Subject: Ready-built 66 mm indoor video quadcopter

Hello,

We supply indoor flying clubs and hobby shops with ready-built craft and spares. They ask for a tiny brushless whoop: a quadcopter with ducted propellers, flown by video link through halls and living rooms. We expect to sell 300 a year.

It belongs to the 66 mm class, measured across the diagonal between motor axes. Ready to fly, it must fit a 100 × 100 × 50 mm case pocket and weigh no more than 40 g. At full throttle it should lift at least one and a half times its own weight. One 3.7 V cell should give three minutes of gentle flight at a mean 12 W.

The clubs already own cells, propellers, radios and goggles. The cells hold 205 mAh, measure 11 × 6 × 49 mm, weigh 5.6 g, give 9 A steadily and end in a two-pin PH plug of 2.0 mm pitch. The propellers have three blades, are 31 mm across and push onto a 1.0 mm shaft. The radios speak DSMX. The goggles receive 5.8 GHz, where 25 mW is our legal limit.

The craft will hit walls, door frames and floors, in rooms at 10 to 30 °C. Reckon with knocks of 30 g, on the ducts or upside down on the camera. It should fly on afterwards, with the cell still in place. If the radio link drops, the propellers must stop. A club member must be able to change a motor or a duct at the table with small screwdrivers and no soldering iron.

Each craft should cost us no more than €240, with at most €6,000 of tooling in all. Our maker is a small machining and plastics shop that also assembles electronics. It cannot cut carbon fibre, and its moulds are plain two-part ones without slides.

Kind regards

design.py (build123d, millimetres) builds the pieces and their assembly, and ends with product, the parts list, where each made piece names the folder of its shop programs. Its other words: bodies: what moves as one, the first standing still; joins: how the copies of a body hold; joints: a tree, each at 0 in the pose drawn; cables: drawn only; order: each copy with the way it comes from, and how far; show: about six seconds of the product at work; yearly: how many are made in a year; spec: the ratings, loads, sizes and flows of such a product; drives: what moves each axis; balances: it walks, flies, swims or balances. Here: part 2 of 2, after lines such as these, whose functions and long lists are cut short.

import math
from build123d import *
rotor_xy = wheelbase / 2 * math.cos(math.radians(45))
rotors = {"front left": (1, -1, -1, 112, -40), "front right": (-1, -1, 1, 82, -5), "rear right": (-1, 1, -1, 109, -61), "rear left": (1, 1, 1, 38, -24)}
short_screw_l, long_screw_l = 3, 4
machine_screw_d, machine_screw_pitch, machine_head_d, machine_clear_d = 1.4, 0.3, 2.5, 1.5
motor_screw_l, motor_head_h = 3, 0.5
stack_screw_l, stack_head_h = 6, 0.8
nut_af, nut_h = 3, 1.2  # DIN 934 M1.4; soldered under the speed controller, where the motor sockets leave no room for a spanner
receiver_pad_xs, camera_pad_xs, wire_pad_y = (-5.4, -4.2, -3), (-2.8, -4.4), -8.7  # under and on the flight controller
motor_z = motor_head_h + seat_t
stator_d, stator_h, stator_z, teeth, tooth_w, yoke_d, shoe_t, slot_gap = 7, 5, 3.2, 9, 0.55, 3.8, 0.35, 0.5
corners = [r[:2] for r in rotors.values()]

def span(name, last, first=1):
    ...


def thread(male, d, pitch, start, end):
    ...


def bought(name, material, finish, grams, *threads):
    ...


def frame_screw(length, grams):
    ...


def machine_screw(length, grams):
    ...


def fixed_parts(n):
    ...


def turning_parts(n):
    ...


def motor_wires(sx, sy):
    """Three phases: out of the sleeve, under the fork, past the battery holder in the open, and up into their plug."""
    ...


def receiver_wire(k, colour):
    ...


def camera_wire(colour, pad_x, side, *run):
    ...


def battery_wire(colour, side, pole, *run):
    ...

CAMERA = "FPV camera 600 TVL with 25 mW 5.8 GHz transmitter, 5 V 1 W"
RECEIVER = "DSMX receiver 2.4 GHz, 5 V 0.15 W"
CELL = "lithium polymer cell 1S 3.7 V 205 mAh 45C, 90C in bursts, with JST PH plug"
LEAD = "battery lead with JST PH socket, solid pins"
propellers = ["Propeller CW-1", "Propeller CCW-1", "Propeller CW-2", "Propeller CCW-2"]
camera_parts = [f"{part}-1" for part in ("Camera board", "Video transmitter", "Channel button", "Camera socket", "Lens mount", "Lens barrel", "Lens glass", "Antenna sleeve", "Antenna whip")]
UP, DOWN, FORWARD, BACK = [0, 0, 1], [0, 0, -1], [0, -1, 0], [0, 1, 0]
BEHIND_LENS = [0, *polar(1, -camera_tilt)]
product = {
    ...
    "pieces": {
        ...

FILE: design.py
        "Motor socket": bought("Hirose DF13 upright socket, 3 pins, 1.25 mm, 2.5 A", "PA6", "white plastic", 0.07),
        "Motor plug": bought("Hirose DF13 plug, 3 pins, crimped on 26 AWG, 2.5 A", "PA6", "white plastic", 0.06),
        "Receiver": bought(RECEIVER, "FR4", "#1c1c1e plastic", 0.7),
        "Receiver socket": bought(RECEIVER, "PA6", "white plastic", 0.1),
        "Receiver plug": bought("JST SH plug, 3 pins", "PA6", "white plastic", 0.05),
        "Camera board": bought(CAMERA, "FR4", "#1e1618 plastic", 0.8),
        "Video transmitter": bought(CAMERA, "FR4", "#1e1618 plastic", 0.9),
        "Channel button": bought(CAMERA, "PA6", "#e8e2d4 plastic", 0.05),
        "Camera socket": bought(CAMERA, "PA6", "white plastic", 0.05),
        "Camera plug": bought("JST SH plug, 2 pins", "PA6", "white plastic", 0.04),
        "Lens mount": bought(CAMERA, "PC", "black plastic", 0.2),
        "Lens barrel": bought(CAMERA, "aluminium 6061-T6", "#222224 paint", 0.85),
        "Lens glass": bought(CAMERA, "glass", "#34344a plastic", 0.3),
        "Antenna sleeve": bought(CAMERA, "PVC", "black plastic", 0.4),
        "Antenna whip": bought(CAMERA, "PTFE", "#dfe2e4 plastic", 0.1),
        "Cell": bought(CELL, "lithium polymer", "#e8dc1e plastic", 5.4),
        "Cell plug": bought(CELL, "PA6", "white plastic", 0.2),
        "Battery lead socket": bought(LEAD, "PA6", "white plastic", 0.2),
        "Battery lead sleeve": bought(LEAD, "PVC", "black plastic", 0.4),
        "Short screw": frame_screw(short_screw_l, 0.023),
        "Long screw": frame_screw(long_screw_l, 0.028),
        "Motor screw": machine_screw(motor_screw_l, 0.045),
        "Stack screw": machine_screw(stack_screw_l, 0.085),
        "Stack nut": bought("hexagon nut M1.4, DIN 934, brass", "brass C360", "brass", 0.06, thread(False, machine_screw_d, machine_screw_pitch, (0, 0, 0), (0, 0, nut_h))),
    },
    "bodies": {"frame": ["Main plate-1"], **{f"{name} rotor": turning_parts(n) + [propellers[n - 1]] for n, name in enumerate(rotors, 1)}},
    "joins": [
        *[[propeller, f"Motor shaft-{n}", "press"] for n, propeller in enumerate(propellers, 1)],
        ["Stack header-1", "Speed controller-1", "solder"], ["Stack socket-1", "Flight controller-1", "solder"], ["Buzzer-1", "Flight controller-1", "solder"],
        *[[copy, "Speed controller-1", "solder"] for copy in span("Motor socket", 4) + span("Stack nut", 4)],
        ["Foam tape-1", "Flight controller-1", "glue"], ["Receiver-1", "Foam tape-1", "glue"],
        # Plugs, held by their sprung contacts and pulled by hand
        ["Receiver plug-1", "Receiver socket-1", "press"], ["Camera plug-1", "Camera socket-1", "press"], ["Battery lead socket-1", "Cell plug-1", "press"],
        *[[f"Motor plug-{n}", f"Motor socket-{n}", "press"] for n in range(1, 5)],
        ["Video transmitter-1", "Camera holder-1", "snap"],
    ],
    "joints": [{"name": name, "type": "hinge", "on": "frame", "moves": f"{name} rotor", "at": [sx * rotor_xy, sy * rotor_xy, motor_z + stator_z + stator_h / 2], "axis": [0, 0, sense]} for name, (sx, sy, sense, _, _) in rotors.items()],
    # Direct drive, 0.64 mN m an ampere: rated at 3 A, peak at 5 A, up to 45,000 rpm under the propeller's load of about 1 mN m
    "drives": [{"joint": name, "by": [f"Motor stator-{n}", f"Motor rotor ring-{n}"], "rated": 0.0019, "peak": 0.0032, "speed": 270000} for n, name in enumerate(rotors, 1)],
    "balances": True,
    # Rails:
    #   cell, 3.0 to 4.2 V, 3 A in a hover, 8 A at full throttle: PH plug, red and black lead, pads on the speed controller's tail, shunt, bridges; 2 A fuse, header pins 7 and 8, flight controller
    #   5 V, 350 mA: the flight controller's step-up converter, which runs down to 0.9 V, or USB; for camera, receiver and both 3.3 V regulators (header pin 6)
    #   3.3 V, 50 mA: the flight controller's regulator, for processor and gyro
    #   3.3 V, 40 mA: the speed controller's regulator, for its four processors, their gate drive and the current meter
    # Each motor: its own bridge of 5 A on the speed controller, three phase wires, a keyed plug; throttle on header pins 1 to 4; no brake, no encoder (back-EMF)
    # Gyro and accelerometer: on the flight controller's SPI. Receiver: its UART, three wires and a plug. Camera: two wires and a plug. Buzzer: a transistor on the flight controller
    # Current: bridges and copper bear all four peaks together, 20 A. The shunt's meter reports on header pin 5, and the firmware holds the cell's current
    #   to 18 A for the 50 ms of a spool-up, to the cell's steady 9 A for 5 s, and to 4.5 A in the mean, for the plug; it stops a jammed motor within 0.3 s
    # Low cell: buzzer and lamp warn from 3.3 V; from 3.0 V the firmware eases the throttle, and nothing switches off in the air. After landing the buzzer sounds until the plug is pulled
    # The cell is charged outside; USB runs the 5 V rail with the bridges dead, and diodes keep its 5 V from the cell
    # Stop: on the radio's arming switch or loss of link the firmware stops all four bridges; the PH plug isolates
    "cables": [
        *[w for c in corners for w in motor_wires(*c)],
        battery_wire("red", 1, "plus", (2.2, 41.5, -5.9), (4.9, 44.1, -5.9), (9, 44.8, -5.9), (13, 42.6, -5.9), (14.4, 38, -5.8), (13, 33.3, -5.7), (9.8, 28.1, -5.2), (6.9, 23.5, -3.8), (4.3, 20, -2.1), (1.4, 17.2, -0.4), (-1.4, 14.5, 0.8)),
        battery_wire("black", -1, "minus", (-0.3, 42, -5.8), (2.2, 45.6, -5.9), (6.2, 46.7, -6.5), (10, 44.4, -7.4), (11, 40, -7.7), (9.3, 34.4, -7.2), (7.2, 28.3, -6.2), (6.6, 23.2, -5.2), (5.8, 19.7, -3.1), (4.9, 16.9, -0.5), (4.3, 14.6, 0.7)),
        *[receiver_wire(k, colour) for k, colour in enumerate(("yellow", "red", "black"))],
        camera_wire("red", camera_pad_xs[0], -1, (0, -10.2, 4.7), (4.2, -10.7, 4.8), (6.7, -8.8, 5.7), (8, -6, 5.9), (8.3, -2.4, 5.7), (6.6, 2.5, 5.6), (5.2, 6.7, 6.4), (3.3, 10.6, 8.2), (1.6, 10.6, 11)),
        camera_wire("black", camera_pad_xs[1], 1, (-2.2, -10.1, 4.6), (1, -11.6, 4.6), (5.3, -11.4, 4.8), (8.3, -9, 5.4), (9.9, -6, 5.5), (9.7, -2.2, 5.5), (7.7, 2.8, 5.6), (6.1, 6.8, 6.6), (4.4, 10.5, 8.5), (2.7, 10.6, 11)),
    ],
    "order": [
        {"put": ["Main plate-1"]},
        {"put": span("Duct", 4), "from": UP, "travel": 20},
        {"put": span("Short screw", 8), "from": DOWN, "travel": 15},
        {"put": span("Battery holder", 2), "from": DOWN, "travel": 15},
        {"put": span("Long screw", 4), "from": DOWN, "travel": 15},
        {"put": span("Standoff", 3), "from": UP, "travel": 15},
        {"put": span("Long screw", 7, 5), "from": DOWN, "travel": 15},
        *[{"put": fixed_parts(n) + turning_parts(n), "from": UP, "travel": 20} for n in range(1, 5)],
        {"put": span("Motor screw", 12), "from": DOWN, "travel": 10},
        # The leads for receiver and camera are soldered to the bare flight controller; their free ends are plugs
        {"group": "upper board", "steps": [{"put": ["Flight controller-1"]}, {"put": ["Stack socket-1", "Buzzer-1"], "from": DOWN, "travel": 5}]},
        {"group": "stack", "steps": [
            {"put": ["Speed controller-1"]},
            {"put": ["Stack header-1"], "from": UP, "travel": 5},
            {"put": span("Stack nut", 4) + span("Motor socket", 4), "from": DOWN, "travel": 5},
            {"put": span("Board carrier", 2), "from": UP, "travel": 8},
            {"put": ["@upper board"], "from": UP, "travel": 8},
            {"put": span("Stack screw", 4), "from": UP, "travel": 10}]},
        # The battery lead is soldered on once the stack is in: the speed controller's tail is open from above. Its socket is plugged last
        {"put": ["@stack"], "from": UP, "travel": 15},
        {"put": span("Short screw", 12, 9), "from": DOWN, "travel": 15},
        {"put": span("Motor plug", 4), "from": DOWN, "travel": 12},
        {"put": ["Foam tape-1"], "from": UP, "travel": 10},
        {"group": "receiver", "steps": [{"put": ["Receiver-1", "Receiver socket-1"]}, {"put": ["Receiver plug-1"], "from": FORWARD, "travel": 6}]},
        {"put": ["@receiver"], "path": [[0.8, 0, 0], [0, 0, 12]]},
        {"group": "camera", "steps": [{"put": ["Camera holder-1"]}, {"put": camera_parts, "from": BEHIND_LENS, "travel": 20}]},
        {"put": ["@camera"], "from": UP, "travel": 15},
        {"put": span("Long screw", 10, 8), "from": UP, "travel": 35},
        {"put": ["Camera plug-1"], "from": BEHIND_LENS, "travel": 8},
        {"put": propellers, "from": UP, "travel": 12},
        {"put": ["Cell-1", "Cell plug-1"], "from": FORWARD, "travel": 75},
        {"put": ["Battery lead socket-1", "Battery lead sleeve-1"], "from": BACK, "travel": 22},
    ],
    "show": [
        {"light": True, "seconds": 0.5},
        {"move": dict.fromkeys(rotors, 360), "seconds": 1.5},
        {"move": dict.fromkeys(rotors, 2160), "seconds": 2, "steady": True},
        {"move": {name: 3240 - 360 * r[2] for name, r in rotors.items()}, "seconds": 1, "steady": True},
        {"move": dict.fromkeys(rotors, 4320), "seconds": 1, "steady": True},
    ],
    # Loads: full thrust on each propeller, and a knock of 30 g on a duct and on the hood
    "spec": {"grams": 37, "volts": 3.7, "watts": 12, "run_hours": 0.05, "loads": [
        *[{"on": propeller, "newtons": 0.2, "way": UP} for propeller in propellers],
        {"on": "Duct-1", "newtons": 11, "way": [-1, 1, 0]},
        {"on": "Camera holder-1", "newtons": 11, "way": DOWN}]},
}
